We make servo motors and drives, and have our own winding and casting shops.
Builders of robots and machine tools want a flange-mounted AC servo motor that drives one axis from our cabinet drives.

1. Volume: 20,000 a year. A longer motor in the same frame will follow and should reuse most of the tooling.
2. Output: 5 N m continuous at standstill, 15 N m peak, top speed 4,700 rpm.
3. Supply: our drive gives up to 480 V three-phase, 3.5 A continuous and 14 A peak.
4. Machine face: pilot 95 j6, 3 mm high; four M8 screws on a 115 mm circle, on the diagonals, put in from the motor's side.
5. Shaft end: 19 k6 x 40 mm, no key, M6 centre thread.
6. Shaft load: 600 N sideways at the middle of the shaft end and 60 N along it. Bearings to last 20,000 hours at 3,000 rpm.
7. Room: motors stand side by side at 110 mm pitch. At most 230 mm behind the machine face and 95 mm above the shaft's axis, cable plugs aside.
8. Mass: at most 6.5 kg, since some axes carry the next motor.
9. Surroundings: 40 °C, no fan, coolant splash and dust, IP65.
10. Cables: our power and feedback cables have M23 x 1 plugs. They must be able to leave forwards or rearwards, or sideways on a motor that stands alone.
11. Position: absolute over 4,096 turns, also after a power cut. The drive reads 128 sine periods a turn and supplies 7 to 12 V.
12. Service: the encoder can be changed with the motor on the machine.
13. Cost: factory cost of 190 euros or less, and 350,000 euros for tooling.
14. Labour: we are short of winders, so hand work on the winding is limited to five minutes a motor.

The designer's answer:

## What the loads become inside

The bearings' middles lie 21.5 and 152.5 mm behind the machine face, and the side load acts 20 mm in front of it. The front bearing carries 600 x 172.5 / 131 = 790 N, the rear one 190 N. Peak torque on the stator's 43 mm radius is 15 / 0.043 = 350 N.

## Choices that set the layout

| Question | Taken | Alternative, and why it loses |
|---|---|---|
| Winding | 12 teeth, one coil each, 8 poles | Coils spanning several teeth need heads of about 25 mm instead of 10. Length grows from 208 to about 238 mm, over the limit. |
| Housing form | Crowned square with fluted corners | A round tube of 96 mm also clears the M8 heads, but its 5 mm wall over the stator has no room for a 4.5 mm screw hole. |
| Housing process | Aluminium extrusion | A die-cast barrel needs a 139 mm core. At 1 degree of draft that is 2.4 mm a side to bore away, and the longer motor needs a new die. |
| Housing material | 6063-T6, 0.85 kg | Cast iron adds 1.4 kg, which makes 6.8 kg in all. |
| Front bearing | 6205 | A 6005 (about 11.2 kN) lasts about 16,000 hours. |

The extrusion also serves the cost aim: its die is cheap, which leaves the tooling money for the castings, stampings and mouldings.

## Torque and turns

The rotor is 49 mm across and 75 mm long, in a 50.4 mm bore. Continuous torque asks for a gap shear of 5 / (2 x pi x 0.0245² x 0.075) = 17.7 kPa, reasonable without a fan.

A phase has four coils of 70 turns in series. With 0.85 T assumed for the gap field's fundamental, its flux linkage is 280 x 0.866 x 0.85 x 0.05 x 0.075 / 4 = 0.19 Wb. The torque at 3.1 A is then 1.5 x 4 x 0.19 x 4.4 = 5 N m.

Two limits of the drive fix the turns. At 4,700 rpm the winding generates 5 / (3.1 x 1.73) x 492 = 458 V, and 75 turns a coil would give 491 V. With 60 turns, 5 N m would take 3.6 A.

Eight poles and twelve teeth cog every 15 degrees. The rotor is therefore three packs, each shifted by 5 degrees through its own keyway in the shaft.

The magnets are bonded to the core and wrapped in aramid. Each weighs 8 g and pulls outward with 0.008 x 0.0228 x 492² = 44 N at top speed.

## Winding without winders

A needle winds the coils in place through slot mouths that are 2.2 mm wide when lined. The machine wraps all 24 coil ends round pins in the rear end insulator. A ring-shaped board drops over the pins, is soldered, and makes the series links and the star point. This serves both the cost aim and the labour limit.

Each slot has a 0.5 mm liner and a T-shaped wedge that parts its two phases. Epoxy buries the heads and carries heat to the housing. A sensor in the rear head reports the temperature.

## Holding steel in aluminium

The housing is shrunk on the stator with 0.015 to 0.15 mm of grip. Aluminium outgrows steel by about 0.001 mm per kelvin on this diameter, so a loose pair lets go after some 15 K. A 4 mm dowel in a groove of the stack then has to take the 350 N. It touches the groove's flank along only about 1 mm, so the pressure on the sheets has to be worked out; a flat-sided key would spread it.

Four M4 tie screws, 150 mm long, clamp the housing between both shields at 2 kN each. Friction holds 8,000 x 0.15 x 0.045 = 54 N m against the 15 N m peak. The preload is low because 80 K of warming adds about 2.4 kN a screw. The screws run outside the O-rings and need no seals.

## One fixed bearing, one that floats

The front 6205 is held on the shaft between a collar and a circlip. In the shield, a bevelled circlip wedges it against a shoulder and takes up its width tolerance. Its life is (14,000 / 790)³ million turns, about 30,000 hours.

The rear 6202 slides, because the aluminium housing grows more than the shaft. A wave spring loads it with 60 N, and an O-ring keeps its outer ring from creeping.

## Coolant, cables and encoder

The shaft seal runs on a hardened sleeve, with its spring side towards the splash. O-rings close both housing joints and the cover.

Two bought angled M23 connectors stand side by side on the rear shield and swivel through 240 degrees each. They reach 86.4 mm above the axis. The stator's lead plugs in through a window, so the shield comes off without cutting a wire.

The bought encoder sits on a 1:10 taper. A thin steel flexure stops its body from turning but gives with run-out. Curved slots let its zero be set.

## Pieces and how they are made

| Pieces | Material | Process and what it asks |
|---|---|---|
| Front and rear shield, cover | A380 | Die-cast: draft, even walls, cored pockets; fits turned |
| Housing | 6063-T6 | Extruded, sawn, bored through from the rear |
| Shaft | C45 | Turned, knurled, keywayed, seats ground |
| Seal sleeve | 100Cr6 | Turned, hardened, ground |
| Stator and rotor sheets | M400-50A, 0.5 mm | Progressive dies; varnished strip, baked into packs |
| Slot liners, wedges | PPSU | Drawn profiles, cut to length |
| End insulators | PPS-GF40 | Moulded |
| Connection board | FR4 | Etched, four layers |
| Balance rings | Brass C360 | Turned; drilled when balancing |
| Encoder flexure | 301 spring steel | Stamped |
| Tie screws | 23MnB4 | Headed, thread rolled, hardened |
| Label pad | PA6-GF30 | Moulded |
| Connector gaskets | FKM | Die-cut |
| Rating label | PET | Die-cut |

Bearings, seals, circlips, magnets, connectors, encoder and small screws are bought.

## Order of build, and service

1. Bake the packs. Insulate and wind the stator, solder on the board, shrink on the housing and pot.
2. Press balance rings and rotor packs onto the shaft, bond and wrap the magnets, and balance.
3. Press on the front shield with its bearing, then fit the circlip and sleeve. Press on the rear bearing last.
4. Guide the stator over the rotor, fit the rear shield, and tighten the tie screws.
5. Fit the shaft seal, connectors, leads, encoder, cover and label.

To change an encoder, remove the cover, unplug the encoder, and undo its two post screws and the central M4 screw. An M5 screw in the hub's own thread then jacks it off the taper.

## Check against the brief

| Need | Verdict |
|---|---|
| 20,000 a year, longer version | Line rate to be tested. Extrusion, sheet dies and castings carry over; shaft, tie screws and cut lengths change. |
| 5 N m continuous | To be tested: about 3.1 A by estimate |
| 15 N m peak | To be tested: 9.3 A before saturation; the program allows 12.4 A of the drive's 14 A |
| 4,700 rpm | To be tested: 458 of 480 V at no load leaves little for torque. 5 N m needs 458 + 1.73 x 3.1 x 3.28 = 476 V cold, before inductance. Work out the torque left; fewer turns (62 at 3.5 A) would add room |
| Machine face and shaft end | Met: 95 j6, 115 mm circle, 19 k6 x 40, M6; 3 mm round each M8 head |
| 600 N, 60 N, 20,000 h | Rating life met by calculation: about 30,000 h, with the front bearing held both ways; grease life to be tested |
| Room | Met: 98.9 mm wide, 208 mm behind the face, 86.4 mm above the axis |
| 6.5 kg | Met: about 5.4 kg |
| 40 °C without fan | To be tested |
| IP65 | To be tested |
| Cable directions | Met: front, rear and each connector's own side |
| Absolute position | Partly met by the bought encoder: 4,096 turns, 128 periods, 7 to 12 V. Not shown: keeping count through a power cut, which its maker must confirm |
| Encoder change | Met: all from behind |
| Cost and tooling | Not costed; the extruded housing and the machine-wound stator serve it. Pieces and tools are to be priced against 190 and 350,000 euros |
| Five minutes' hand work | To be tested |

Heat is the weakest point. At 3.1 A the copper carries 11 A/mm² and loses 3 x 3.1² x 3.28 = 95 W cold, more when warm. At standstill one phase can carry the 4.4 A crest and 4.4² x 3.28 = 64 W of this. The 0.5 mm liners take slot room that copper could use. The hottest coil must be calculated against the resin's class 155 before release; if it is over, thinner liners and thicker wire must follow. The connectors hold their angle only by the friction of their seals, so a hard pull on a cable can turn them. This stays open: the receptacles need a detent, or the cables a clamp nearby.

design.py (build123d, millimetres) builds the pieces and their assembly, and ends with product, the parts list, where each made piece names the folder of its shop programs. Its other words: bodies: what moves as one, the first standing still; joins: how the copies of a body hold; joints: a tree, each at 0 in the pose drawn; after: joints that move first; holds_by: the pair that keeps a setting, or hand, or load; flexible: thin and springy; stops: copies that meet at the end of a range; cables: drawn only; order: each copy with the way it comes from, and how far; show: about six seconds of the product at work; stands: false if it is held, hung or bolted down; mounted: what a wall, door or bench holds; part_of: the larger machine; in_place: wound, tied or threaded where it sits; yearly: how many are made in a year; spec: the ratings, loads, sizes and flows of such a product; drives: what moves each axis; tolerances: datums, sizes and fits that matter, by piece. Part 1 of 3:

FILE: design.py
"""Flange-mounted synchronous servo motor, 98 mm frame: 5 N m, 4,700 rpm, eight poles, absolute encoder, IP65."""
import functools
import math

from build123d import *


# The motor's pieces are drawn with z along the shaft, from the flange face to the rear, and y up.

# Flange and front shield: IEC 60072 flange FF115, pilot 95 j6, four holes of 9 on a 115 circle
FLANGE, FLANGE_T, FLANGE_R = 98, 10, 5
PILOT_D, PILOT_H, PILOT_BORE = 95, 3, 85.5
BOLT_CIRCLE, BOLT_D = 115, 9
DISH_RIM_Z, DISH_HUB_Z, DISH_WALL = 4.5, 9.5, 3.5
NOSE_D, NOSE_Z = 46, 2.5
RIBS, RIB_T, RIB_Z, RIB_ROOT = 8, 1.8, 3.3, 0.8
SEAL_D, SEAL_OD, SEAL_W, SEAL_Z = 30, 40, 7, 3.5  # DIN 3760 shaft seal, its spring side outward
SEAL_STOP_D, SEAL_STOP_T, RELIEF_D = 36, 1.8, 41
FRONT_HUB_D, FRONT_HUB_END = 61, 34.5
POCKET_CIRCLE, POCKET_W, POCKET_ANGLE, FLUTE_POCKET_ANGLE, POCKET_Z = 91, 2.8, 48, 74, 4.5
# A bevelled circlip wedges the front bearing against its shoulder; the groove lets it take up 0.19 more
WEDGE_CLIP_D, WEDGE_CLIP_T, WEDGE_CLIP_BEVEL, WEDGE_ANGLE, WEDGE_GROOVE_D, WEDGE_GROOVE_W = 54, 2, 1.5, 15, 55.4, 1.8
LEAD_IN = 0.5

# Housing
HOUSING_L, ACROSS, EDGE, FLUTE_R, EDGE_BREAK = 139, 97.4, 45.7, 9.5, 0.6
HOUSING_END = FLANGE_T + HOUSING_L
BOLT_AT = BOLT_CIRCLE / 2 * math.sqrt(0.5)
CROWN_R = ((BOLT_AT - FLUTE_R) ** 2 + (ACROSS / 2 - EDGE) ** 2) / (ACROSS - 2 * EDGE)
TIE_X, TIE_Y, TIE_HOLE = 41.5, 25.5, 4.5
TIE_HEAD_D, TIE_HEAD_H, TIE_HEAD_R, TIE_KEY = 8, 3.1, 1.2, 3
TIE_D, TIE_ENGAGED, TIE_THREAD_L = 4, 6, 14
TIES = [(i * TIE_X, j * TIE_Y) for i in (1, -1) for j in (1, -1)]
HOUSING_BORE, REGISTER_D, REGISTER_L = 84, 87, 23  # front and rear register, bored with the stator seat in one chucking
SPIGOT_L, SPIGOT_WALL, SPIGOT_PLAY = 7, 3.5, 0.02  # JS7/js7 on the sizes as drawn: the shields' spigots centre the rotor in the stator
CORD, GROOVE_W, GROOVE_DEPTH, GROOVE_LAND = 2, 2.7, 1.5, 1.5  # static O-ring grooves, squeezed 25%
RING_STRETCH = 2  # each O-ring's bore is so much smaller than its groove's floor, 2.5%
RING_LEAD, RING_LEAD_L = 0.7, 1.5  # the bores' lead-in opens wider than the O-ring stands
PIN_AT, PIN_D, PIN_L, PIN_OUT, PIN_HOLE, PIN_DEPTH = (TIE_Y, -TIE_X), 3, 10, 3, 3.2, 3.6  # clocks each shield

# Label
LABEL_PAD_L, LABEL_PAD_W, LABEL_PAD_T = 80, 33, 1
LABEL_L, LABEL_W, LABEL_T, LABEL_R, LABEL_Z = 76, 30, 0.2, 2.5, 58.5

# Rear shield and cover
PLATE_T, WEB_T = 5, 3
PLATE_END = HOUSING_END + PLATE_T
WEB_Z = PLATE_END - WEB_T
TIE_L = PLATE_END - FLANGE_T + TIE_ENGAGED
CUP_D, CUP_END, CUP_ROOT = 84.5, 194.5, 1.5
OUTER_DRAFT, INNER_DRAFT = 0.7, 1.5
EAR_CIRCLE, EAR_R, EAR_SPREAD, EAR_BLEND = 88, 3.3, 15, 3
PAD_W, PAD_Y, PAD_END, PAD_R, PAD_STOCK = 61.5, 45.5, 181, 2, 0.7
CUP_RIB_W, CUP_RIB_OUT, CUP_RIB_ANGLES = 7, 47.5, (0, 270)
CUP_BORE, REAR_HUB_D, REAR_HUB_WALL, REAR_HUB_HOLE = 76, 43, 3, 24
OPENING_D, OPENING_Y, WINDOW_PLAY = 16.5, 27, 1.1  # ways for the leads and for the power plug
PAD_POCKET_CIRCLE, PAD_POCKET_ANGLES = 92.5, (55, 64)
POST_CIRCLE, POST_D, POST_Z = 54, 7.5, 168
EARTH_AT, EARTH_Z, EARTH_BOSS_D, EARTH_TURN = (-26, 14), 162, 9, 50
RIM_T, RIM_R, DOME_D, DOME_WALL, DOME_R, COVER_END = 3, 0.4, 80, 2.2, 1.5, 205
PRY_W, PRY_H, PRY_IN, PRY_R = 9, 1.5, 39.8, 1.5  # notches for a blade, under the connectors and opposite
MOUTH_D, MOUTH_L, COVER_SPIGOT_L, COVER_PLAY, COVER_BORE = 79, 6.5, 6, 0.08, 72.5

# Shaft end: DIN 748 19 k6 x 40, keyless, centre hole DIN 332 DS M6
SHAFT_NOMINAL, SHAFT_OVER, SHAFT_L, SHAFT_CHAMFER, SHAFT_FILLET = 19, 0.01, 40, 1, 1
SHAFT_D = SHAFT_NOMINAL + SHAFT_OVER
CENTRE_D, CENTRE_THREAD, CENTRE_DEPTH = 9.6, 16, 21  # without the standard's 6.4 step
SLEEVE_L, SLEEVE_GRIP, SLEEVE_LEAD = 10, 0.02, 1.4  # the seal goes on back first, over a lead-in of 20 degrees
FRONT_BEARING, FRONT_BEARING_Z = (25, 52, 15, 33.6), 14  # 6205: bore, outside, width, inner ring
REAR_BEARING, REAR_BEARING_Z = (15, 35, 11, 21.4), 147  # 6202
FRONT_BEARING_END = FRONT_BEARING_Z + FRONT_BEARING[2]
REAR_BEARING_END = REAR_BEARING_Z + REAR_BEARING[2]
BEARING_GRIP, SEAT_GRIP, FLOAT_PLAY, CORE_GRIP = 0.01, 0.02, 0.02, 0.04  # k5 and k6 seats, the N6 front and G6 rear bore, the core's press fit
CREEP_CORD, CREEP_GROOVE_D, CREEP_GROOVE_W, CREEP_Z = 1.5, 37.5, 2, 151.5  # an O-ring, squeezed 17%, keeps the rear bearing from creeping
KNURL_LEAD = 2  # the core seat has a straight knurl behind this plain lead; drawn smooth
COLLAR_D, CORE_BORE, NECK_D, STUB_D = 30, 25, 20, 12
CLIP_T, CLIP_GROOVE, CLIP_SLOT = 1.2, 23.9, 1.3  # DIN 471 25 x 1.2
WAVE_OD, WAVE_ID, WAVE_T, WAVE_H, WAVE_GAP = 35.8, 29.6, 0.4, 1.7, 10  # open over 10 degrees; 3.8 high when free, 60 N as fitted
WAVE_GROOVE_D, WAVE_GROOVE_W = 36.2, 4  # the washer springs out into this undercut and stays there
TAPER_D, TAPER_Z, TAPER_L, TAPER = 9.25, 166, 12, 1 / 10  # the encoder's 1:10 cone
SHAFT_END = TAPER_Z + TAPER_L
REAR_SEAT_END = REAR_BEARING_END + WAVE_H
REAR_HUB_Z, REAR_HUB_END = REAR_BEARING_Z - 1, REAR_SEAT_END + REAR_HUB_WALL

# Stator: twelve wound teeth
SHEET, SHEETS, STACK_Z = 0.5, 150, 48
STACK_L = SHEET * SHEETS
STACK_END = STACK_Z + STACK_L
STATOR_D, STATOR_BORE, SHRINK_GRIP, STATOR_BAND = 86, 50.4, 0.1, 0.05
KEY_D, KEY_L, KEY_IN, KEY_Z, KEY_PLAY = 4, 6, 1.3, 88, 0.1  # a dowel in a groove of the stack clocks it and takes the torque when hot
TEETH, TOOTH_W, SLOT_TOP, SLOT_FLOOR, SLOT_GAP, SLOT_R, TIP_R, FLOOR_R = 12, 6.6, 26.6, 38.3, 3.2, 0.8, 0.3, 12  # the floor stands square to each tooth
HALF_PITCH = 180 / TEETH
PEG_CIRCLE, PEG_D, PEG_HOLE, PEG_L, PEG_ANGLES = 80, 2, 2.3, 2.5, (30, 120, 240, 330)  # they fit one way only
LINER_T, LINER_OVER, LINER_LIP = 0.5, 3, 25.4  # over its ends and lips, 3 mm of path at least from wire to iron
LINER_L = STACK_L + 2 * LINER_OVER
WEDGE_T, WEDGE_W, WEDGE_END = 0.5, 4.6, 38.6  # shuts the slot and parts its two phases
INSULATOR_D, INSULATOR_BORE, BRIDGE_R, FENCE_H, FENCE_T, RING_H, STANDOFF_D, STANDOFF_H = 83, 50.7, 1.5, 8, 1.2, 10, 2.8, 2
BRIDGE_H = LINER_OVER + BRIDGE_R
# 70 turns drawn as one solid: their copper fills 52% of its 38 mm2, and the winding needle has its lane between the coils
COIL_IN, COIL_OUT, NEEDLE_LANE, WIRE_D, COIL_OHMS = 27.3, 37.5, 2.2, 0.6, 0.82
# Each coil end is wrapped round a square pin, whose corners cut into a round hole of the insulator
TERMINAL_AT, TERMINAL_W, TERMINAL_SEAT_D, TERMINAL_IN, TERMINAL_L, WRAP_D, WRAP_H = (39.9, 3.5), 0.64, 0.82, 2.5, 7, 2.1, 1.4
BOARD_D, BOARD_BORE, BOARD_T, TERMINAL_HOLE, CONTACT_HOLE = 85, 53, 1.6, 1.1, 1
BOARD_Z = STACK_END + RING_H + STANDOFF_H
BOARD_END = BOARD_Z + BOARD_T
PHASE_ANGLES = (120, 150, 180)  # the teeth on which U, V and W begin
SENSOR_W, SENSOR_T, SENSOR_L, SENSOR_Z, SENSOR_R, SENSOR_ANGLE, SENSOR_PITCH = 4, 2.2, 5, 127.5, 31, 75, 2.5
POTTING_Z, POTTING_END, POTTING_BORE = 36.5, 139.5, 51.2
HEADER_Y, HEADER_W, HEADER_T, HEADER_H, HEADER_WALL, CONTACT_PITCH, CONTACT_D = 30, 12.8, 7.4, 12.8, 0.8, 3, 0.7  # the stator's socket
POWER_PLUG_IN, POWER_PLUG_OUT = 8, 11
POWER_PLUG_END = BOARD_END + HEADER_H + POWER_PLUG_OUT

# Rotor: eight poles in three packs, each turned against the last to cancel cogging
POLES, PACKS, SKEW = 8, 3, 5
ROTOR_D, WRAP_T, MAGNET_T, MAGNET_W = 49, 0.25, 3, 14.2
PACK_L = STACK_L / PACKS
MAGNET_END_PLAY = 0.25  # at each end, for the pack's scatter and the adhesive
MAGNET_R = ROTOR_D / 2 - WRAP_T
CORE_R = MAGNET_R - MAGNET_T
RIDGE_H, RIDGE_W, WINDOW_D, WINDOW_CIRCLE = 0.8, 1.8, 4, 33.5
NOSE_W, NOSE_H, KEYWAY_W, KEYWAY_DEPTH, KEYWAY_R = 3.9, 1.2, 4, 1.5, 1.5  # a nose in each sheet's bore runs in its pack's keyway
PACK_TURNS = [3 * 360 / POLES - SKEW, 0, 5 * 360 / POLES + SKEW]
BALANCE_D, BALANCE_T = 48, 3
COLLAR_END = STACK_Z - BALANCE_T

# Encoder
FLEXURE_T, FLEXURE_HOLE, FLEXURE_SLOT, FLEXURE_TAB = 0.3, 13, 12, (7.4, 12)  # the slots turn 12 degrees
LINK_W, LINK_REACH, LINK_SLIT, FRAME_L, FRAME_W, HORN_W, FLEXURE_EYE = 0.8, 17, 1.2, 44.8, 20, 3, 6.6
ENCODER_D, ENCODER_FOOT, ENCODER_CIRCLE, ENCODER_HUB_D = 37, 1.5, 29, 12
RELEASE_D = 5  # an M5 screw in the hub's thread bears on the shaft's end and jacks the encoder off its cone
ENCODER_Z = POST_Z + FLEXURE_T
DISC_D, DISC_T, DISC_Z, ENCODER_BOARD_Z, ENCODER_BOARD_T = 30, 0.8, 182.5, 185, 1.2
ENCODER_HUB_END, ENCODER_END = 190, 198
PLUG_W, PLUG_H, PLUG_IN, PLUG_OUT, PLUG_ANGLE, PLUG_PITCH = 6.5, 3.5, 14, 21, 60, 1.25
PLUG_Z = ENCODER_BOARD_Z + ENCODER_BOARD_T + PLUG_H / 2 + 1

# Connectors: M23 x 1 angled receptacles, drawn standing on z = 0 with the nose along x
CONNECTOR_X, CONNECTOR_Z = 16.5, 164.5
POWER_TURN, FEEDBACK_TURN, SWIVEL = -21, -7, 240
FOOT, FOOT_T, FOOT_SEAT, FOOT_RECESS_D, FOOT_R, FOOT_PITCH = 26, 6, 4.5, 6.1, 3, 20
GASKET_D, GASKET_BORE, GASKET_T, GASKET_SEAT = 22, 17.5, 2, 1.6  # squeezed 20% under the foot
SHOULDER_D, SHELL_Z, SHELL_TOP, BACK_R = 22, 8.5, 40.5, 13.2
BARREL_Z, NOSE_X, BARREL_END = 27, 26, 42
# x, width, underside, top, upper and lower corner radius
SHELL_ROWS = [(0, 2 * BACK_R, SHELL_Z, SHELL_TOP, 2, 2), (6, 28, SHELL_Z, SHELL_TOP, 2, 2.5), (12, 28, SHELL_Z, SHELL_TOP, 3.5, 5),
              (17, 27.4, 8.7, SHELL_TOP, 6.5, 8), (22, 26.2, 10.8, 40.4, 10.5, 11.5), (NOSE_X, 24.4, 14.7, 39.3, 12, 12)]
SEAM, SEAM_X, SEAM_Z, SEAM_R, SEAM_BACK, SEAM_RIM = 0.3, 7, 33, 7, -6.5, 38
SEAM_SEAL_W, SEAM_SEAL_Z, SEAM_SEAL_TOP, SEAM_SEAL_ROOM = 20, 11, 37, 1
SEAM_SEAL_T, SEAM_SEAL_SEAT, CAP_BOSS_D = 1.25, 1, 3.4  # squeezed 20% when the cap sits on its bosses
CHEEK_W, CHEEK_X, CHEEK_R = 28.4, -6.2, 3
FLASH, CREST_Z, CREST = 0.15, 31, [(13, 9.2), (22.5, 9.9), (25.5, 8)]  # the die's parting line, and the crest over the barrel: x, radius
CAP_SCREW_X, CAP_SCREW_Y, CAP_SCREW_Z = -3.5, 10, 38
CAP_SLOT_R, CAP_SLOT_W, CAP_SLOT_ANGLES = 9.8, 2.2, (143, 188)
THREAD_D, THREAD_DEPTH, THREAD_START, THREAD_TURNS, MOUTH_OD, MOUTH_ID = 23, 0.5, 27.5, 8, 21.4, 19
JOURNAL_D, JOURNAL_TOP, NECK_BORE, NECK_GROOVE_D, SOCKET_TOP = 19.3, 16.5, 14.5, 17, 13  # the harnesses' plugs pass through the neck
SWIVEL_RING_Z, LUG_H, LUG_ANGLE, ROOM_W, ROOM_TOP = 10.8, 1.5, 20, 15, 35.5
BARREL_SEAT_D, BARREL_SEAT_X, INSERT_D, INSERT_END, PIN_X, PIN_END = 20, 22, 17, 31, 20, 39.5

# Leads: PTFE, 0.75 and 0.14 mm2; each runs in its own lane through a grommet
PHASE_D, SIGNAL_D = 1.6, 0.9
PHASE_LANES, EARTH_LANE, SENSOR_LANES = [(1, -0.5), (-1, 3), (1.2, -3)], (-1.5, -2), [(-4, -2), (-3.5, 0)]
PHASE_LOOPS, SENSOR_LOOP = (178, 180, 178), 182  # how far to the rear the slack of the power harness reaches
FEEDBACK_LANES = [(1.5 * (1.5 - k % 4), 2 * (k // 4 - 0.5)) for k in range(8)]
GROMMET_D, GROMMET_T, GROMMET_Y = 17, 3, 38.5  # 1 mm tight

AXIS_HEIGHT = FLANGE / 2
ON_AXIS = Plane(origin=(0, 0, AXIS_HEIGHT), x_dir=(0, 1, 0), z_dir=(1, 0, 0)).location
BASE = (Align.CENTER, Align.CENTER, Align.MIN)
HANGING = (Align.CENTER, Align.CENTER, Align.MAX)
TAP_DRILL = {3: 2.5, 4: 3.3, 6: 5}
PITCH = {2.5: 0.45, 3: 0.5, 4: 0.7, 5: 0.8, 6: 1}
# Tapped holes: thread, its depth, the drill's depth; each tap goes 2.5 pitches or more past its screw's tip
TIE_TAP, EARTH_TAP, STUB_TAP = (4, 7.9, 9), (4, 8.3, 9.4), (4, 10.5, 13)
EAR_TAP, FOOT_TAP, POST_TAP = (3, 9, 10), (3, 7.2, 8), (3, 7, 7.8)
CENTRE_TAP = (6, CENTRE_THREAD, CENTRE_DEPTH)
# ISO 286: lower and upper deviation by nominal size and class
DEVIATIONS = {(19, "k6"): (0.002, 0.015), (25, "k5"): (0.002, 0.011), (15, "k6"): (0.001, 0.012),
              (95, "j6"): (-0.009, 0.013), (52, "N6"): (-0.033, -0.014), (35, "G6"): (0.009, 0.025)}
DRILL_POINT, FLAT_POINT, CLOSE_HOLE, EAR_HOLE = 140, 180, 3.2, 3.4
SOCKET_SHARE = 0.55  # of a screw head's height


def tan(degrees):
    return math.tan(math.radians(degrees))


def polar(radius, degrees):
    return radius * math.cos(math.radians(degrees)), radius * math.sin(math.radians(degrees))


def ring_of(diameter, count, start=0):
    return [polar(diameter / 2, start + 360 / count * k) for k in range(count)]


BOLTS = ring_of(BOLT_CIRCLE, 4, 45)
EARS = ring_of(EAR_CIRCLE, 4, 45)
PEG_HOLES = [polar(PEG_CIRCLE / 2, a) for a in PEG_ANGLES]
SENSOR_LEGS = [polar(SENSOR_R + side * SENSOR_PITCH / 2, SENSOR_ANGLE) for side in (-1, 1)]
# The socket's two rows of four: an empty column lies between U, V, W and the sensor's pair
PHASE_CONTACTS, SENSOR_CONTACTS = ([(column * CONTACT_PITCH, HEADER_Y + row * CONTACT_PITCH) for column, row in places]
                                   for places in ([(-1.5, 0.5), (-0.5, 0.5), (-1.5, -0.5)], [(1.5, -0.5), (1.5, 0.5)]))
POSTS = ring_of(POST_CIRCLE, 2)
ENCODER_FEET = ring_of(ENCODER_CIRCLE, 2, 90)
FOOT_HOLES = [(i * FOOT_PITCH / 2, j * FOOT_PITCH / 2) for i in (1, -1) for j in (1, -1)]
PAD_HOLES = [(side * CONNECTOR_X + u, CONNECTOR_Z + v) for side in (-1, 1) for u, v in FOOT_HOLES]
TOOTH_ANGLES = [2 * HALF_PITCH * k for k in range(TEETH)]
SLOT_ANGLES = [a + HALF_PITCH for a in TOOTH_ANGLES]
POWER_PINS = [polar(5.2, a) for a in (210, 330, 150, 270)]  # U, V, W, earth
AUX_PINS = [polar(5.8, a) for a in (105, 75, 45, 15)] + [(0, 0)]  # two for temperature, two spare for a brake, one free
FEEDBACK_PINS = ring_of(11, 8, 22.5) + [(-1.8, 0), (1.8, 0)]


def outline(corners, plane=Plane.XY):
    """A face through corners (x, y) or (x, y, radius)."""
    face = Face(Wire.make_polygon([c[:2] for c in corners]))
    for x, y, radius in (c for c in corners if len(c) > 2):
        face = face.fillet_2d(radius, [face.vertices().sort_by_distance((x, y, 0))[0]])
    return plane * face


def turned(corners):
    """A half section of corners (radius, z), to be revolved about z."""
    return outline(corners, Plane.XZ)


def sector(inner, outer, start, angle):
    with BuildSketch() as sketch:
        with BuildLine():
            CenterArc((0, 0), inner, start, angle)
            CenterArc((0, 0), outer, start, angle)
            Line(polar(inner, start), polar(outer, start))
            Line(polar(inner, start + angle), polar(outer, start + angle))
        make_face()
    return sketch.sketch.face()


@functools.cache
def tapped_hole(d, thread, depth, point=DRILL_POINT):
    """The room of a blind tapped hole that goes down from z = 0."""
    core = TAP_DRILL[d] / 2
    with BuildPart() as hole:
        revolve(turned([(0, 0), (d / 2, 0), (d / 2, -thread), (core, -thread), (core, -depth), (0, -depth - core / tan(point / 2))]), Axis.Z)
    return hole.part


def spigot_outline(diameter, root, length, play=SPIGOT_PLAY):
    """From the root to the tip of a spigot with its O-ring groove and lead-in; a negative length points forward."""
    r, way = (diameter - play) / 2, math.copysign(1, length)
    floor, near, far = diameter / 2 - GROOVE_DEPTH, root + way * GROOVE_LAND, root + way * (GROOVE_LAND + GROOVE_W)
    return [(r, root), (r, near), (floor, near), (floor, far), (r, far), (r, root + length - way * LEAD_IN), (r - LEAD_IN, root + length)]


def body_outline():
    """Four crowned sides, and a flute at each corner that lets a key reach the flange bolts."""
    wall = BOLT_AT - FLUTE_R
    with BuildSketch() as sketch:
        with BuildLine():
            for quarter in range(4):
                a, b, c, d, e, f, g = (Vector(p).rotate(Axis.Z, 90 * quarter) for p in (
                    (EDGE, -wall), (ACROSS / 2, 0), (EDGE, wall), (BOLT_AT, wall), polar(BOLT_CIRCLE / 2 - FLUTE_R, 45), (wall, BOLT_AT), (wall, EDGE)))
                ThreePointArc(a, b, c)
                Line(c, d)
                ThreePointArc(d, e, f)
                Line(f, g)
        make_face()
        chamfer([v for v in sketch.vertices() if max(abs(v.X), abs(v.Y)) > EDGE - 0.1], EDGE_BREAK)
    return sketch.sketch.face()


def eared_outline(diameter, ear):
    """A circle with four blended ears on the diagonals."""
    side = Vector(EAR_CIRCLE / 2, 0) + Vector(polar(ear, 90 - EAR_SPREAD))
    root = side + Vector(polar(8, 180 - EAR_SPREAD))
    with BuildSketch() as lug:
        with BuildLine():
            ThreePointArc(side, (EAR_CIRCLE / 2 + ear, 0), (side.X, -side.Y))
            Polyline(side, root, (root.X, -root.Y), (side.X, -side.Y))
        make_face()
    with BuildSketch() as sketch:
        Circle(diameter / 2)
        with PolarLocations(0, 4, 45):
            add(lug.sketch)
        fillet([v for v in sketch.vertices() if abs(math.hypot(v.X, v.Y) - diameter / 2) < 0.01 and min(abs(v.X), abs(v.Y)) > 1], EAR_BLEND)
    return sketch.sketch.face()


# ---------------------------------------------------------------- shields, housing and cover

def front_dish():
    """The room between the pilot ring and the hub, less the ribs."""
    rim, nose = PILOT_BORE / 2, NOSE_D / 2
    with BuildPart() as dish:
        top = -PILOT_H - 1
        revolve(turned([(rim + 0.05, top), (rim - 0.4, DISH_RIM_Z, 1), (nose + 0.4, DISH_HUB_Z, 1), (nose - 0.05, NOSE_Z - 1), (0, NOSE_Z - 1), (0, top)]), Axis.Z)
        with BuildSketch(Plane.YZ.offset(nose - 1), mode=Mode.PRIVATE) as rib:
            Polygon((-RIB_T / 2, RIB_Z), (RIB_T / 2, RIB_Z), (RIB_T / 2 + 0.4, DISH_HUB_Z + 1), (-RIB_T / 2 - 0.4, DISH_HUB_Z + 1), align=None)
        blade = extrude(Plane.YZ.offset(nose - 1) * rib.sketch_local, amount=rim - nose + 2, dir=(1, 0, 0), mode=Mode.PRIVATE)
        with PolarLocations(0, RIBS):
            add(blade, mode=Mode.SUBTRACT)
        flanks = [face for face in dish.faces().filter_by(GeomType.PLANE) if abs(face.normal_at().Z) < 0.5]
        fillet([edge for face in flanks for edge in face.edges() if edge.bounding_box().max.Z > RIB_Z + 0.01], RIB_ROOT)
    return dish.part


def flange_pockets():
    """Core out the flange where the housing covers it: along each side, round each flute and in the lobes that have no screw."""
    with BuildPart() as pockets:
        with BuildSketch(Plane.XY.offset(FLANGE_T + 1)):
            side = Edge.make_circle(POCKET_CIRCLE / 2, start_angle=-POCKET_ANGLE / 2, end_angle=POCKET_ANGLE / 2)
            flute = Edge.make_circle(FLUTE_R + POCKET_W / 2 + 0.4, start_angle=180 - FLUTE_POCKET_ANGLE / 2, end_angle=180 + FLUTE_POCKET_ANGLE / 2)
            for quarter in range(4):
                SlotArc(side.rotate(Axis.Z, 90 * quarter), POCKET_W)
                SlotArc(flute.translate((BOLT_CIRCLE / 2, 0)).rotate(Axis.Z, 45 + 90 * quarter), POCKET_W)
            with Locations([(y, x) for x, y in TIES if (y, x) != PIN_AT]):
                Circle(POCKET_W * 0.6)
        extrude(amount=POCKET_Z - FLANGE_T - 1, taper=3)
    return pockets.part


FRONT_BORE_R = (FRONT_BEARING[1] - SEAT_GRIP) / 2
FRONT_BORE = [(SEAL_OD / 2 + LEAD_IN, NOSE_Z), (SEAL_OD / 2, NOSE_Z + 1), (SEAL_OD / 2, SEAL_Z + SEAL_W), (SEAL_STOP_D / 2, SEAL_Z + SEAL_W),
              (SEAL_STOP_D / 2, SEAL_Z + SEAL_W + SEAL_STOP_T), (RELIEF_D / 2, SEAL_Z + SEAL_W + SEAL_STOP_T), (RELIEF_D / 2, FRONT_BEARING_Z),
              (FRONT_BORE_R, FRONT_BEARING_Z), (FRONT_BORE_R, FRONT_HUB_END - 2 * LEAD_IN), (FRONT_BORE_R + LEAD_IN, FRONT_HUB_END)]
FRONT_SPIGOT = spigot_outline(HOUSING_BORE, FLANGE_T, SPIGOT_L)
PILOT = [(PILOT_D / 2 - LEAD_IN, -PILOT_H), (PILOT_D / 2, LEAD_IN - PILOT_H), (PILOT_D / 2, 0)]


def wedge_flank(radius):
    """A point on the cone that the bevelled circlip and its groove share."""
    return radius, FRONT_BEARING_END + WEDGE_CLIP_T + (WEDGE_CLIP_D / 2 - WEDGE_CLIP_BEVEL - radius) * tan(WEDGE_ANGLE)


def wedge_groove():
    floor, mouth = wedge_flank(WEDGE_GROOVE_D / 2), wedge_flank(FRONT_BORE_R - 1)
    return [(mouth[0], floor[1] - WEDGE_GROOVE_W), (floor[0], floor[1] - WEDGE_GROOVE_W), floor, mouth]


def front_body(stock=0):
    """The front shield before its bores, groove and holes are cut; the casting has stock on the faces that are turned."""
    hub, end, tip = FRONT_HUB_D / 2, FRONT_HUB_END + stock, FLANGE_T + SPIGOT_L + stock
    lip, floor = HOUSING_BORE / 2 - SPIGOT_WALL, DISH_RIM_Z + DISH_WALL + 1.2
    with BuildPart() as body:
        with BuildSketch(Plane.XY.offset(FLANGE_T + stock)):
            RectangleRounded(FLANGE + 2 * stock * tan(1), FLANGE + 2 * stock * tan(1), FLANGE_R)
        extrude(amount=-FLANGE_T - 2 * stock, taper=1)
        if stock:
            revolve(turned([(0, -PILOT_H - stock), (PILOT_D / 2 + stock, -PILOT_H - stock), (PILOT_D / 2 + stock + 0.2, 0), (0, 0)]), Axis.Z)
            revolve(turned([(0, FLANGE_T), (HOUSING_BORE / 2 + stock + 0.2, FLANGE_T), (HOUSING_BORE / 2 + stock, tip), (0, tip)]), Axis.Z)
        else:
            revolve(turned([(0, -PILOT_H), *PILOT, (0, 0)]), Axis.Z)
            revolve(turned([(0, FLANGE_T), *FRONT_SPIGOT, (0, tip)]), Axis.Z)
        revolve(turned([(lip + 0.4, FLANGE_T + SPIGOT_L + 1), (lip, floor, 1), (hub - 1, DISH_HUB_Z + DISH_WALL), (hub - 1, FLANGE_T + SPIGOT_L + 1)]), Axis.Z, mode=Mode.SUBTRACT)
        revolve(turned([(0, FLANGE_T), (hub + (end - FLANGE_T) * tan(INNER_DRAFT), FLANGE_T), (hub, end), (0, end)]), Axis.Z)
        add(front_dish(), mode=Mode.SUBTRACT)
        add(flange_pockets(), mode=Mode.SUBTRACT)
        with Locations((0, 0, NOSE_Z - stock)):
            Cylinder(NOSE_D / 2 + 1, 2, align=HANGING, mode=Mode.SUBTRACT)
    return body.part


def make_front_shield():
    with BuildPart() as shield:
        add(front_body())
        revolve(turned([(0, NOSE_Z), *FRONT_BORE, (0, FRONT_HUB_END)]), Axis.Z, mode=Mode.SUBTRACT)
        revolve(turned(wedge_groove()), Axis.Z, mode=Mode.SUBTRACT)
        with Locations(BOLTS):
            Hole(BOLT_D / 2)
        with Locations([(x, y, FLANGE_T) for x, y in TIES]):
            add(tapped_hole(*TIE_TAP, FLAT_POINT), mode=Mode.SUBTRACT)
        with Locations((*PIN_AT, FLANGE_T)):
            Cylinder(PIN_HOLE / 2, PIN_DEPTH, align=HANGING, mode=Mode.SUBTRACT)
    return shield.part


HOUSING_FRONT = [(HOUSING_BORE / 2 + RING_LEAD, FLANGE_T), (HOUSING_BORE / 2, FLANGE_T + RING_LEAD_L)]
HOUSING_REAR = [(REGISTER_D / 2 + RING_LEAD, HOUSING_END), (REGISTER_D / 2, HOUSING_END - RING_LEAD_L), (REGISTER_D / 2, HOUSING_END - REGISTER_L),
                (STATOR_D / 2, HOUSING_END - REGISTER_L - 1), (STATOR_D / 2, STACK_Z), (HOUSING_BORE / 2, STACK_Z)]


def make_housing():
    with BuildPart() as housing:
        with BuildSketch(Plane.XY.offset(FLANGE_T)):
            add(body_outline())
            with Locations(TIES):
                Circle(TIE_HOLE / 2, mode=Mode.SUBTRACT)
        extrude(amount=HOUSING_L)
        revolve(turned([(0, FLANGE_T), *HOUSING_FRONT, *HOUSING_REAR[::-1], (0, HOUSING_END)]), Axis.Z, mode=Mode.SUBTRACT)
        with Locations((*PIN_AT, FLANGE_T), (*PIN_AT, HOUSING_END)):
            Cylinder(PIN_D / 2, 2 * (PIN_L - PIN_OUT), mode=Mode.SUBTRACT)
        with BuildSketch(Plane.YZ):  # the stator's dowel, under the label pad
            with Locations((0, KEY_Z)):
                Circle(KEY_D / 2)
        extrude(amount=-ACROSS, mode=Mode.SUBTRACT)
    return housing.part


REAR_SPIGOT = spigot_outline(REGISTER_D, HOUSING_END, -SPIGOT_L)
REAR_BORE_R = (REAR_BEARING[1] + FLOAT_PLAY) / 2
REAR_BORE = [(REAR_BORE_R + LEAD_IN, REAR_HUB_Z), (REAR_BORE_R, REAR_HUB_Z + LEAD_IN), (REAR_BORE_R, REAR_SEAT_END), (REAR_HUB_HOLE / 2, REAR_SEAT_END)]
MOUTH = [(MOUTH_D / 2 + RING_LEAD, CUP_END), (MOUTH_D / 2, CUP_END - RING_LEAD_L), (MOUTH_D / 2, CUP_END - MOUTH_L), (CUP_BORE / 2, CUP_END - MOUTH_L)]


REAR_GROOVES = [(CREEP_GROOVE_D / 2, CREEP_Z - CREEP_GROOVE_W / 2, CREEP_Z + CREEP_GROOVE_W / 2), (WAVE_GROOVE_D / 2, REAR_SEAT_END - WAVE_GROOVE_W, REAR_SEAT_END)]


def rear_room():
    """The encoder's room in the rear shield, less the hub, posts and bosses that stand in it."""
    floor, depth = Plane.XY.offset(PLATE_END), CUP_END + 1 - PLATE_END
    with BuildPart() as room:
        revolve(turned([(0, REAR_HUB_END), (REAR_HUB_D / 2 - 0.4, REAR_HUB_END), (REAR_HUB_D / 2, PLATE_END, 1.5), (CUP_BORE / 2, PLATE_END, 1.5),
                        (CUP_BORE / 2 + depth * tan(INNER_DRAFT), CUP_END + 1), (0, CUP_END + 1)]), Axis.Z)
        with BuildSketch(floor):
            with Locations([(side * (POST_CIRCLE / 2 + POST_D), 0) for side in (1, -1)]):
                SlotCenterToCenter(2 * POST_D, POST_D)
        extrude(amount=POST_Z - PLATE_END, taper=2, mode=Mode.SUBTRACT)
        with BuildSketch(floor):
            with Locations(EARTH_AT):
                Circle(EARTH_BOSS_D / 2)
        extrude(amount=EARTH_Z - PLATE_END, taper=3, mode=Mode.SUBTRACT)
        with BuildSketch(floor):  # metal under the inner screws of the connectors
            with Locations([(side * (CONNECTOR_X - FOOT_PITCH / 2), CUP_BORE / 2 + 0.5) for side in (1, -1)]):
                SlotOverall(7, 6, rotation=90)
        extrude(amount=CONNECTOR_Z + FOOT / 2 + 1 - PLATE_END, taper=INNER_DRAFT, mode=Mode.SUBTRACT)
        with BuildSketch(floor):  # ribs from the hub to the wall
            for angle in (35, 225, 270, 315):
                with Locations(polar((REAR_HUB_D + CUP_BORE) / 4, angle)):
                    Rectangle((CUP_BORE - REAR_HUB_D) / 2 + 4, 3, rotation=angle)
        extrude(amount=REAR_HUB_END - 1 - PLATE_END, taper=3, mode=Mode.SUBTRACT)
    return room.part


def plug_window():
    """The power plug goes through the web here, onto the stator's socket."""
    with BuildPart() as window:
        with BuildSketch(Plane.XY.offset(WEB_Z - 1)):
            with Locations((0, HEADER_Y)):
                RectangleRounded(HEADER_W + 2 * WINDOW_PLAY, HEADER_T + 2 * WINDOW_PLAY, 1.5)
        extrude(amount=WEB_T + 1, taper=3)
    return window.part


def pad_opening(side, top=PAD_Y + 2):
    with BuildPart() as opening:
        with Locations(Location((side * CONNECTOR_X, OPENING_Y, CONNECTOR_Z), (-90, 0, 0))):
            Cone(OPENING_D / 2 - (PAD_Y - OPENING_Y) * tan(2), OPENING_D / 2 + (top - PAD_Y) * tan(2), top - OPENING_Y, align=BASE)
    return opening.part


def pad_pockets(z, way):
    """Core out both corners of the connector pad from one of its ends, as far as the connectors' feet."""
    start, end = PAD_POCKET_ANGLES
    with BuildPart() as pockets:
        with BuildSketch(Plane.XY.offset(z - way)):
            for first, last in ((start, end), (180 - end, 180 - start)):
                SlotArc(Edge.make_circle(PAD_POCKET_CIRCLE / 2, start_angle=first, end_angle=last), POCKET_W)
        extrude(amount=CONNECTOR_Z - way * FOOT / 2 - z + way, taper=3)
    return pockets.part


def connector_pad():
    with BuildPart() as pad:
        with BuildSketch(Plane.XY.offset(PLATE_END - 1)):
            with Locations((0, PAD_Y + PAD_STOCK)):
                Rectangle(PAD_W, 20, align=(Align.CENTER, Align.MAX))
        extrude(amount=PAD_END + 1 - PLATE_END, taper=OUTER_DRAFT)
        fillet(pad.edges().filter_by(Axis.Y).group_by(Axis.Z)[-1], PAD_R)
    return pad.part


def cup_rib():
    with BuildPart() as rib:
        with BuildSketch(Plane.XY.offset(PLATE_END - 1)):
            with Locations((CUP_RIB_OUT, 0)):
                SlotOverall(2 * CUP_RIB_W, CUP_RIB_W, align=(Align.MAX, Align.CENTER))
        extrude(amount=PAD_END + 1 - PLATE_END, taper=OUTER_DRAFT)
        fillet(rib.edges().group_by(Axis.Z)[-1], 1)
    return rib.part


def rear_body(stock=0):
    """The rear shield before it is bored, milled and drilled; the casting has stock on the faces that are cut."""
    tip, lip, hub = HOUSING_END - SPIGOT_L - stock, REGISTER_D / 2 - SPIGOT_WALL, REAR_HUB_D / 2
    with BuildPart() as body:
        extrude(Plane.XY.offset(HOUSING_END) * body_outline(), amount=PLATE_T, taper=1)
        extrude(Plane.XY.offset(PLATE_END) * eared_outline(CUP_D, EAR_R + 0.5), amount=CUP_END + stock - PLATE_END, taper=OUTER_DRAFT)
        revolve(turned([(0, WEB_Z), (CUP_D / 2 + 2, WEB_Z), (CUP_D / 2 + 2, PLATE_END), (CUP_D / 2, PLATE_END, CUP_ROOT), (CUP_D / 2 - 0.2, PLATE_END + 2), (0, PLATE_END + 2)]), Axis.Z)
        add(connector_pad())
        with Locations([Rotation(0, 0, a) for a in CUP_RIB_ANGLES]):
            add(cup_rib())
        if stock:
            extrude(Plane.XY.offset(HOUSING_END) * body_outline(), amount=-stock)
            revolve(turned([(0, HOUSING_END), (REGISTER_D / 2 + stock + 0.2, HOUSING_END), (REGISTER_D / 2 + stock, tip), (0, tip)]), Axis.Z)
        else:
            revolve(turned([(0, HOUSING_END), *REAR_SPIGOT, (0, tip)]), Axis.Z)
        nose, top = REAR_HUB_Z - stock, HOUSING_END - SPIGOT_L - 1
        revolve(turned([(0, top), (lip + 0.9, top), (lip + 0.5, WEB_Z, 1), (hub, WEB_Z, 1), (hub - (WEB_Z - nose) * tan(3), nose), (0, nose)]), Axis.Z, mode=Mode.SUBTRACT)
        add(rear_room(), mode=Mode.SUBTRACT)
        add(plug_window(), mode=Mode.SUBTRACT)
        for side in (-1, 1):
            add(pad_opening(side), mode=Mode.SUBTRACT)
        add([pad_pockets(HOUSING_END, 1), pad_pockets(PAD_END, -1)], mode=Mode.SUBTRACT)
    return body.part


def make_rear_shield():
    with BuildPart() as shield:
        add(rear_body())
        revolve(turned([(0, REAR_HUB_Z), *REAR_BORE, (REAR_HUB_HOLE / 2, REAR_HUB_END), (0, REAR_HUB_END)]), Axis.Z, mode=Mode.SUBTRACT)
        for floor, start, end in REAR_GROOVES:
            with Locations((0, 0, start)):
                Cylinder(floor, end - start, align=BASE, mode=Mode.SUBTRACT)
        revolve(turned([(CUP_BORE / 2, CUP_END), *MOUTH]), Axis.Z, mode=Mode.SUBTRACT)
        with Locations((0, PAD_Y, WEB_Z)):
            Box(FLANGE, 10, PAD_END + 1 - WEB_Z, align=(Align.CENTER, Align.MIN, Align.MIN), mode=Mode.SUBTRACT)
        with Locations([(x, y, HOUSING_END) for x, y in TIES]):
            Cylinder(TIE_HOLE / 2, PLATE_T, align=BASE, mode=Mode.SUBTRACT)
        with Locations((*PIN_AT, HOUSING_END)):
            Cylinder(PIN_HOLE / 2, PIN_DEPTH, align=BASE, mode=Mode.SUBTRACT)
        with Locations([(x, y, CUP_END) for x, y in EARS]):
            add(tapped_hole(*EAR_TAP), mode=Mode.SUBTRACT)
        with Locations([(x, y, POST_Z) for x, y in POSTS]):
            add(tapped_hole(*POST_TAP), mode=Mode.SUBTRACT)
        with Locations([Location((x, PAD_Y, z), (-90, 0, 0)) for x, z in PAD_HOLES]):
            add(tapped_hole(*FOOT_TAP), mode=Mode.SUBTRACT)
        with Locations((*EARTH_AT, EARTH_Z)):
            add(tapped_hole(*EARTH_TAP), mode=Mode.SUBTRACT)
    return shield.part


COVER_SPIGOT = spigot_outline(MOUTH_D, CUP_END, -COVER_SPIGOT_L, COVER_PLAY)
RIM_D = CUP_D - 2 * (CUP_END - PLATE_END) * tan(OUTER_DRAFT)


def cover_body(stock=0):
    tip, rim, bore = CUP_END - COVER_SPIGOT_L - stock, CUP_END + RIM_T, COVER_BORE / 2
    with BuildPart() as body:
        extrude(Plane.XY.offset(CUP_END) * eared_outline(RIM_D, EAR_R), amount=RIM_T, taper=2)
        fillet(body.edges().group_by(Axis.Z)[-1], RIM_R)
        revolve(turned([(0, rim), (DOME_D / 2, rim), (DOME_D / 2 - 0.3, COVER_END, DOME_R), (0, COVER_END)]), Axis.Z)
        if stock:
            extrude(Plane.XY.offset(CUP_END) * eared_outline(RIM_D, EAR_R), amount=-stock)
            revolve(turned([(0, CUP_END), (MOUTH_D / 2 + stock + 0.2, CUP_END), (MOUTH_D / 2 + stock, tip), (0, tip)]), Axis.Z)
        else:
            revolve(turned([(0, CUP_END), *COVER_SPIGOT, (0, tip)]), Axis.Z)
        mouth = CUP_END - COVER_SPIGOT_L - 1
        revolve(turned([(0, mouth), (bore, mouth), (bore - 0.6, COVER_END - DOME_WALL, 1.5), (0, COVER_END - DOME_WALL)]), Axis.Z, mode=Mode.SUBTRACT)
    return body.part


def make_rear_cover():
    with BuildPart() as cover:
        add(cover_body())
        with Locations([(x, y, CUP_END) for x, y in EARS]):
            Cylinder(EAR_HOLE / 2, RIM_T, align=BASE, mode=Mode.SUBTRACT)
        with BuildSketch(Plane.XY.offset(CUP_END)):
            with PolarLocations(PRY_IN, 2, 90):
                RectangleRounded(PRY_W, PRY_W, PRY_R, align=(Align.MIN, Align.CENTER))
        extrude(amount=PRY_H, mode=Mode.SUBTRACT)
    return cover.part


def make_label_pad():
    """Lies on the housing's crown and gives the label a flat face; drawn with that face up."""
    with BuildPart() as pad:
        with BuildSketch(Plane.XY.offset(-2)):
            RectangleRounded(LABEL_PAD_L, LABEL_PAD_W, 1.5)
        extrude(amount=2 + LABEL_PAD_T, taper=3)
        with Locations((0, 0, -CROWN_R)):
            Cylinder(CROWN_R, LABEL_PAD_L + 2, rotation=(0, 90, 0), mode=Mode.SUBTRACT)
    return pad.part


def make_label():
    with BuildPart() as label:
        with BuildSketch():
            RectangleRounded(LABEL_L, LABEL_W, LABEL_R)
        extrude(amount=LABEL_T)
    return label.part


# ---------------------------------------------------------------- rotor

FRONT_SEAT_D, CORE_SEAT_D, REAR_SEAT_D = FRONT_BEARING[0] + BEARING_GRIP, CORE_BORE + CORE_GRIP, REAR_BEARING[0] + BEARING_GRIP
CORE_SEAT_END, REAR_SEAT_TIP = STACK_END + BALANCE_T + 1.5, REAR_BEARING_END + 1.5

SHAFT_FRONT = [(SHAFT_D / 2 - SHAFT_CHAMFER, -SHAFT_L), (SHAFT_D / 2, SHAFT_CHAMFER - SHAFT_L), (SHAFT_D / 2, 0, SHAFT_FILLET), (FRONT_SEAT_D / 2 - LEAD_IN, 0), (FRONT_SEAT_D / 2, 1),
               (FRONT_SEAT_D / 2, FRONT_BEARING_END), (COLLAR_D / 2 - 0.3, FRONT_BEARING_END), (COLLAR_D / 2, FRONT_BEARING_END + 0.3)]
SHAFT_REAR = [((TAPER_D - TAPER * TAPER_L) / 2 - 0.3, SHAFT_END), ((TAPER_D - TAPER * (TAPER_L - 0.3)) / 2, SHAFT_END - 0.3), (TAPER_D / 2, TAPER_Z), (STUB_D / 2, TAPER_Z),
              (STUB_D / 2, REAR_SEAT_TIP), (REAR_SEAT_D / 2 - LEAD_IN, REAR_SEAT_TIP), (REAR_SEAT_D / 2, REAR_SEAT_TIP - 1), (REAR_SEAT_D / 2, REAR_BEARING_Z),
              (NECK_D / 2 - 0.3, REAR_BEARING_Z), (NECK_D / 2, REAR_BEARING_Z - 0.3), (NECK_D / 2, CORE_SEAT_END), (CORE_SEAT_D / 2 - LEAD_IN, CORE_SEAT_END),
              (CORE_SEAT_D / 2, CORE_SEAT_END - 1.5), (CORE_SEAT_D / 2, COLLAR_END), (COLLAR_D / 2 - 0.3, COLLAR_END), (COLLAR_D / 2, COLLAR_END - 0.3)]
STUB_CENTRE_D = 5.5
# Each pack has a keyway of its own, open to the rear and ending where the pack lies: angle, front end
KEYWAYS = [(turn, STACK_Z + PACK_L * k - KEYWAY_R) for k, turn in enumerate(PACK_TURNS)]
KEYWAY_FLOOR, KEYWAY_END = CORE_BORE / 2 - KEYWAY_DEPTH, CORE_SEAT_END + KEYWAY_R


def make_shaft():
    with BuildPart() as shaft:
        revolve(turned([(0, -SHAFT_L), *SHAFT_FRONT, *SHAFT_REAR[::-1], (0, SHAFT_END)]), Axis.Z)
        with BuildSketch(Plane.XY.offset(FRONT_BEARING_Z)):
            Circle(COLLAR_D / 2)
            Circle(CLIP_GROOVE / 2, mode=Mode.SUBTRACT)
        extrude(amount=-CLIP_SLOT, mode=Mode.SUBTRACT)
        for place, hole, centre in ((Location((0, 0, -SHAFT_L), (180, 0, 0)), CENTRE_TAP, CENTRE_D), (Location((0, 0, SHAFT_END)), STUB_TAP, STUB_CENTRE_D)):
            with Locations(place):
                add(tapped_hole(*hole), mode=Mode.SUBTRACT)
                Cone(0, centre / 2, centre / 2 / tan(30), align=HANGING, mode=Mode.SUBTRACT)
        for angle, start in KEYWAYS:
            with BuildSketch(Plane(Rotation(0, 0, angle) * Plane.YZ.offset(KEYWAY_FLOOR).location)):
                with Locations((0, start)):
                    RectangleRounded(KEYWAY_W, KEYWAY_END - start, KEYWAY_R, align=(Align.CENTER, Align.MIN))
            extrude(amount=KEYWAY_DEPTH + 1, mode=Mode.SUBTRACT)
    return shaft.part


def bush_outline(bore, outside, length, edge, lead):
    """lead: the length of the outer chamfers."""
    r, s = bore / 2, outside / 2
    return [(r + edge, 0), (s - edge, 0), (s, lead), (s, length - lead), (s - edge, length), (r + edge, length), (r, length - edge), (r, edge)]


SLEEVE_OUTLINE = bush_outline(FRONT_BEARING[0] - SLEEVE_GRIP, SEAL_D, SLEEVE_L, LEAD_IN, SLEEVE_LEAD)
BALANCE_OUTLINE = bush_outline(CORE_BORE, BALANCE_D, BALANCE_T, LEAD_IN, LEAD_IN)


def make_seal_sleeve():
    """The hardened track of the shaft seal."""
    with BuildPart() as sleeve:
        revolve(turned(SLEEVE_OUTLINE), Axis.Z)
    return sleeve.part


def make_balance_ring():
    """Closes the core; the balancing machine drills it as each rotor needs."""
    with BuildPart() as ring:
        revolve(turned(BALANCE_OUTLINE), Axis.Z)
    return ring.part


def make_rotor_lamination():
    with BuildPart() as sheet:
        with BuildSketch():
            Circle(CORE_R)
            with PolarLocations(CORE_R, POLES, 180 / POLES):
                Rectangle(2 * RIDGE_H, RIDGE_W)  # ridges between the magnets
            with PolarLocations(WINDOW_CIRCLE / 2, POLES):
                Circle(WINDOW_D / 2, mode=Mode.SUBTRACT)
            Circle(CORE_BORE / 2, mode=Mode.SUBTRACT)
            with Locations((CORE_BORE / 2, 0)):
                RectangleRounded(2 * NOSE_H, NOSE_W, 0.3)
        extrude(amount=SHEET)
    return sheet.part


def make_magnet():
    with BuildPart() as magnet:
        with BuildSketch():
            Circle(MAGNET_R)
            Circle(CORE_R, mode=Mode.SUBTRACT)
            Rectangle(MAGNET_R + 1, MAGNET_W, align=(Align.MIN, Align.CENTER), mode=Mode.INTERSECT)
        extrude(amount=PACK_L - 2 * MAGNET_END_PLAY)
    return magnet.part


def make_rotor_wrap():
    with BuildPart() as wrap:
        with BuildSketch():
            Circle(ROTOR_D / 2)
            Circle(MAGNET_R, mode=Mode.SUBTRACT)
        extrude(amount=STACK_L)
    return wrap.part


# ---------------------------------------------------------------- stator

def turn_point(place, degrees):
    return tuple(Vector(place).rotate(Axis.Z, degrees))[:2]


def slot_corners(reach=STATOR_BORE / 2 - 1, inset=0):
    """One slot, on the x axis, from one side of its mouth round to the other."""
    top, flank, floor, lean = SLOT_TOP + inset, TOOTH_W / 2 + inset, SLOT_FLOOR - inset, math.cos(math.radians(HALF_PITCH))
    half = [(reach, SLOT_GAP / 2 - inset), (top, SLOT_GAP / 2 - inset, TIP_R + inset), (top, top * tan(HALF_PITCH) - flank / lean, SLOT_R - inset),
            (*turn_point((floor, -flank), HALF_PITCH), SLOT_R - inset)]
    return [*half, (floor / lean, 0, FLOOR_R - inset), *((x, -y, *r) for x, y, *r in half[::-1])]


def toothed_ring(outside, bore):
    with BuildSketch() as ring:
        Circle(outside / 2)
        Circle(bore / 2, mode=Mode.SUBTRACT)
        with PolarLocations(0, TEETH, HALF_PITCH):
            add(outline(slot_corners()), mode=Mode.SUBTRACT)
    return ring.sketch


def make_stator_lamination():
    with BuildPart() as sheet:
        with BuildSketch():
            add(toothed_ring(STATOR_D + SHRINK_GRIP, STATOR_BORE))
            with Locations(PEG_HOLES):
                Circle(PEG_HOLE / 2, mode=Mode.SUBTRACT)
            with Locations((-STATOR_D / 2, 0)):
                RectangleRounded(2 * (KEY_IN + 2 * KEY_PLAY), KEY_D + KEY_PLAY, 0.3, mode=Mode.SUBTRACT)
        extrude(amount=SHEET)
    return sheet.part


@functools.cache
def make_slot_liner():
    """Lines the whole slot and stands out at both ends; its lips turn down over the tooth tips."""
    with BuildPart() as liner:
        extrude(outline(slot_corners(LINER_LIP) + slot_corners(LINER_LIP, LINER_T)[::-1]), amount=LINER_L, dir=(0, 0, 1))
    return liner.part


@functools.cache
def make_slot_wedge():
    """Pushed into the needle's lane after winding: its head lies on the liner's lips, its blade between the two phases."""
    head = SLOT_TOP + LINER_T
    half = [(head, WEDGE_W / 2), (head + WEDGE_T, WEDGE_W / 2), (head + WEDGE_T, WEDGE_T / 2, 0.3), (WEDGE_END, WEDGE_T / 2)]
    with BuildPart() as wedge:
        extrude(outline(half + [(x, -y, *r) for x, y, *r in half[::-1]]), amount=LINER_L, dir=(0, 0, 1))
    return wedge.part


def coil_ends(angle):
    """The terminal pins for the start and the finish of the coil on that tooth."""
    return [turn_point((TERMINAL_AT[0], side * TERMINAL_AT[1]), angle) for side in (-1, 1)]


TERMINALS = [place for a in TOOTH_ANGLES for place in coil_ends(a)]
TERMINAL_PLACES = [Location((x, y, STACK_END + RING_H - TERMINAL_IN), (0, 0, a)) for a in TOOTH_ANGLES for x, y in coil_ends(a)]


@functools.cache
def insulator_body():
    """Covers the stack's end and backs the liners; a bridge on each tooth, a fence at the bore and a ring outside hold the winding heads."""
    fence, rim, base, lean = INSULATOR_BORE / 2, INSULATOR_D / 2, LINER_OVER, 0.12
    with BuildPart() as insulator:
        revolve(turned([(0, base), (rim - 1, base), (rim - 1, 0), (rim, 0), (rim - lean, RING_H), (0, RING_H)]), Axis.Z)
        with BuildSketch(Plane.XY.offset(base)) as room:
            RegularPolygon(SLOT_FLOOR, TEETH, major_radius=False, rotation=HALF_PITCH)
            fillet(room.vertices(), FLOOR_R)
        extrude(amount=RING_H, taper=-1, mode=Mode.SUBTRACT)
        revolve(turned([(fence, base), (fence + FENCE_T, base), (fence + FENCE_T - lean, FENCE_H), (fence + lean, FENCE_H)]), Axis.Z)
        mouth = outline([(-SLOT_GAP / 2, base), (SLOT_GAP / 2, base), (SLOT_GAP / 2 + 0.3, FENCE_H), (-SLOT_GAP / 2 - 0.3, FENCE_H)], Plane.YZ)
        gap = extrude(mouth, amount=COIL_IN, dir=(1, 0, 0), mode=Mode.PRIVATE)
        with PolarLocations(0, TEETH, HALF_PITCH):
            add(gap, mode=Mode.SUBTRACT)
        extrude(toothed_ring(INSULATOR_D - 1, INSULATOR_BORE), amount=base)
        half = TOOTH_W / 2 - 0.1
        section = outline([(-half, 1), (half, 1), (half - 0.05, BRIDGE_H, BRIDGE_R), (0.05 - half, BRIDGE_H, BRIDGE_R)], Plane.YZ.offset(fence + FENCE_T / 2))
        bridge = extrude(section, amount=TERMINAL_AT[0] - fence - 1, dir=(1, 0, 0), mode=Mode.PRIVATE)
        with PolarLocations(0, TEETH):
            add(bridge)
        with Locations([(x, y, RING_H) for x, y in PEG_HOLES]):  # the board finds these pegs before it meets the terminal pins
            Cone(STANDOFF_D / 2 - 0.1, STANDOFF_D / 2 - 0.15, STANDOFF_H, align=BASE)
            Cone(PEG_D / 2 + 0.1, PEG_D / 2 - 0.2, TERMINAL_L - TERMINAL_IN + 1.5, align=BASE)
        with Locations(PEG_HOLES):
            Cone(PEG_D / 2 - 0.08, PEG_D / 2, PEG_L, align=HANGING)  # into the stack
    return insulator.part


def bridge_pockets():
    """Core out the bridges from the stack's side."""
    with BuildPart() as pockets:
        with BuildSketch():
            with PolarLocations((COIL_IN + COIL_OUT) / 2, TEETH):
                SlotOverall(COIL_OUT - COIL_IN, TOOTH_W / 2)
        extrude(amount=BRIDGE_H - TOOTH_W / 4, taper=3)
    return pockets.part


def make_end_insulator():
    with BuildPart() as insulator:
        add(insulator_body())
        add(bridge_pockets(), mode=Mode.SUBTRACT)
        with Locations([(x, y, RING_H) for x, y in TERMINALS]):
            Cylinder(TERMINAL_SEAT_D / 2, TERMINAL_IN, align=HANGING, mode=Mode.SUBTRACT)
    return insulator.part


def make_terminal_pin():
    with BuildPart() as pin:
        Box(TERMINAL_W, TERMINAL_W, TERMINAL_L, align=BASE)
        chamfer(pin.edges().filter_by(Plane.XY), 0.2)
    return pin.part


@functools.cache
def coil_envelope():
    """A coil on the tooth that lies along x; its two ends cross the insulator's ring and are wrapped round their pins."""
    window, length, ring = TOOTH_W / 2 + LINER_T, STACK_L + 2 * BRIDGE_H, STACK_L + RING_H
    with BuildPart() as coil:
        for x in (COIL_IN, COIL_OUT):
            build = x * tan(HALF_PITCH) - NEEDLE_LANE / 2 / math.cos(math.radians(HALF_PITCH)) - window
            with BuildSketch(Plane.YZ.offset(x)):
                with Locations((0, STACK_L / 2)):
                    RectangleRounded(2 * (window + build), length + 2 * build, BRIDGE_R + build)
        loft(ruled=True)
        for x, y in coil_ends(0):
            with BuildLine() as tail:
                FilletPolyline((COIL_OUT - 1.5, y, ring - 2), (COIL_OUT - 1.5, y, ring + WRAP_H / 2), (x, y, ring + WRAP_H / 2), radius=1)
            with BuildSketch(Plane(origin=tail.line @ 0, z_dir=(0, 0, 1))):
                Circle(WIRE_D / 2)
            sweep()
            with Locations((x, y, ring)):
                Cylinder(WRAP_D / 2, WRAP_H, align=BASE)
    return coil.part


def make_coil():
    with BuildPart() as coil:
        add(coil_envelope())
        with BuildSketch(Plane.YZ):
            with Locations((0, STACK_L / 2)):
                RectangleRounded(TOOTH_W + 2 * LINER_T, STACK_L + 2 * BRIDGE_H, BRIDGE_R)
        extrude(amount=SLOT_FLOOR, mode=Mode.SUBTRACT)
        with Locations([(x, y, STACK_L + RING_H) for x, y in coil_ends(0)]):
            Box(TERMINAL_W + 0.04, TERMINAL_W + 0.04, WRAP_H, align=BASE, mode=Mode.SUBTRACT)
    return coil.part


def make_connection_board():
    """Links the coils of each phase in series, joins the star point, and leads phases and sensor to the socket."""
    with BuildPart() as board:
        with BuildSketch():
            Circle(BOARD_D / 2)
            Circle(BOARD_BORE / 2, mode=Mode.SUBTRACT)
            for places, d in ((TERMINALS, TERMINAL_HOLE), ([*PHASE_CONTACTS, *SENSOR_CONTACTS, *SENSOR_LEGS], CONTACT_HOLE), (PEG_HOLES, PEG_HOLE)):
                with Locations(places):
                    Circle(d / 2, mode=Mode.SUBTRACT)
        extrude(amount=BOARD_T)
    return board.part


@functools.cache
def make_temperature_sensor():
    """Hangs from the board into the gap between two winding heads."""
    with BuildPart() as sensor:
        with BuildSketch(Plane.XY.offset(SENSOR_Z)):
            with Locations(polar(SENSOR_R, SENSOR_ANGLE)):
                SlotOverall(SENSOR_W, SENSOR_T, rotation=SENSOR_ANGLE)
        extrude(amount=SENSOR_L)
        with Locations([(x, y, SENSOR_Z + SENSOR_L) for x, y in SENSOR_LEGS]):
            Cylinder(CONTACT_D / 2, BOARD_END + 1 - SENSOR_Z - SENSOR_L, align=BASE)
    return sensor.part


def socket_section(grip=0):
    """Keyed by one cut corner; the socket is narrower by its grip."""
    w, h = (HEADER_W - grip) / 2 - HEADER_WALL, HEADER_T / 2 - HEADER_WALL
    return outline([(-w, HEADER_Y - h), (w, HEADER_Y - h), (w, HEADER_Y + h - 1), (w - 1, HEADER_Y + h), (-w, HEADER_Y + h)], Plane.XY.offset(BOARD_END + HEADER_H))


@functools.cache
def make_stator_socket():
    """Stands out of the potting; of its contacts only the tails through the board are drawn"""
    with BuildPart() as socket:
        with BuildSketch(Plane.XY.offset(BOARD_END)):
            with Locations((0, HEADER_Y)):
                RectangleRounded(HEADER_W, HEADER_T, 0.5)
        extrude(amount=HEADER_H)
        extrude(socket_section(grip=0.04), amount=POWER_PLUG_IN + 0.3, dir=(0, 0, -1), mode=Mode.SUBTRACT)
        with Locations([(x, y, BOARD_END) for x, y in PHASE_CONTACTS + SENSOR_CONTACTS]):
            Cylinder(CONTACT_D / 2, BOARD_T + 1, align=HANGING)
    return socket.part


def make_power_plug():
    with BuildPart() as plug:
        extrude(socket_section(), amount=POWER_PLUG_IN, dir=(0, 0, -1))
        chamfer(plug.edges().group_by(Axis.Z)[0], LEAD_IN)
        with BuildSketch(Plane.XY.offset(BOARD_END + HEADER_H)):
            with Locations((0, HEADER_Y)):
                RectangleRounded(HEADER_W, HEADER_T, 1)
        extrude(amount=POWER_PLUG_OUT)
    return plug.part
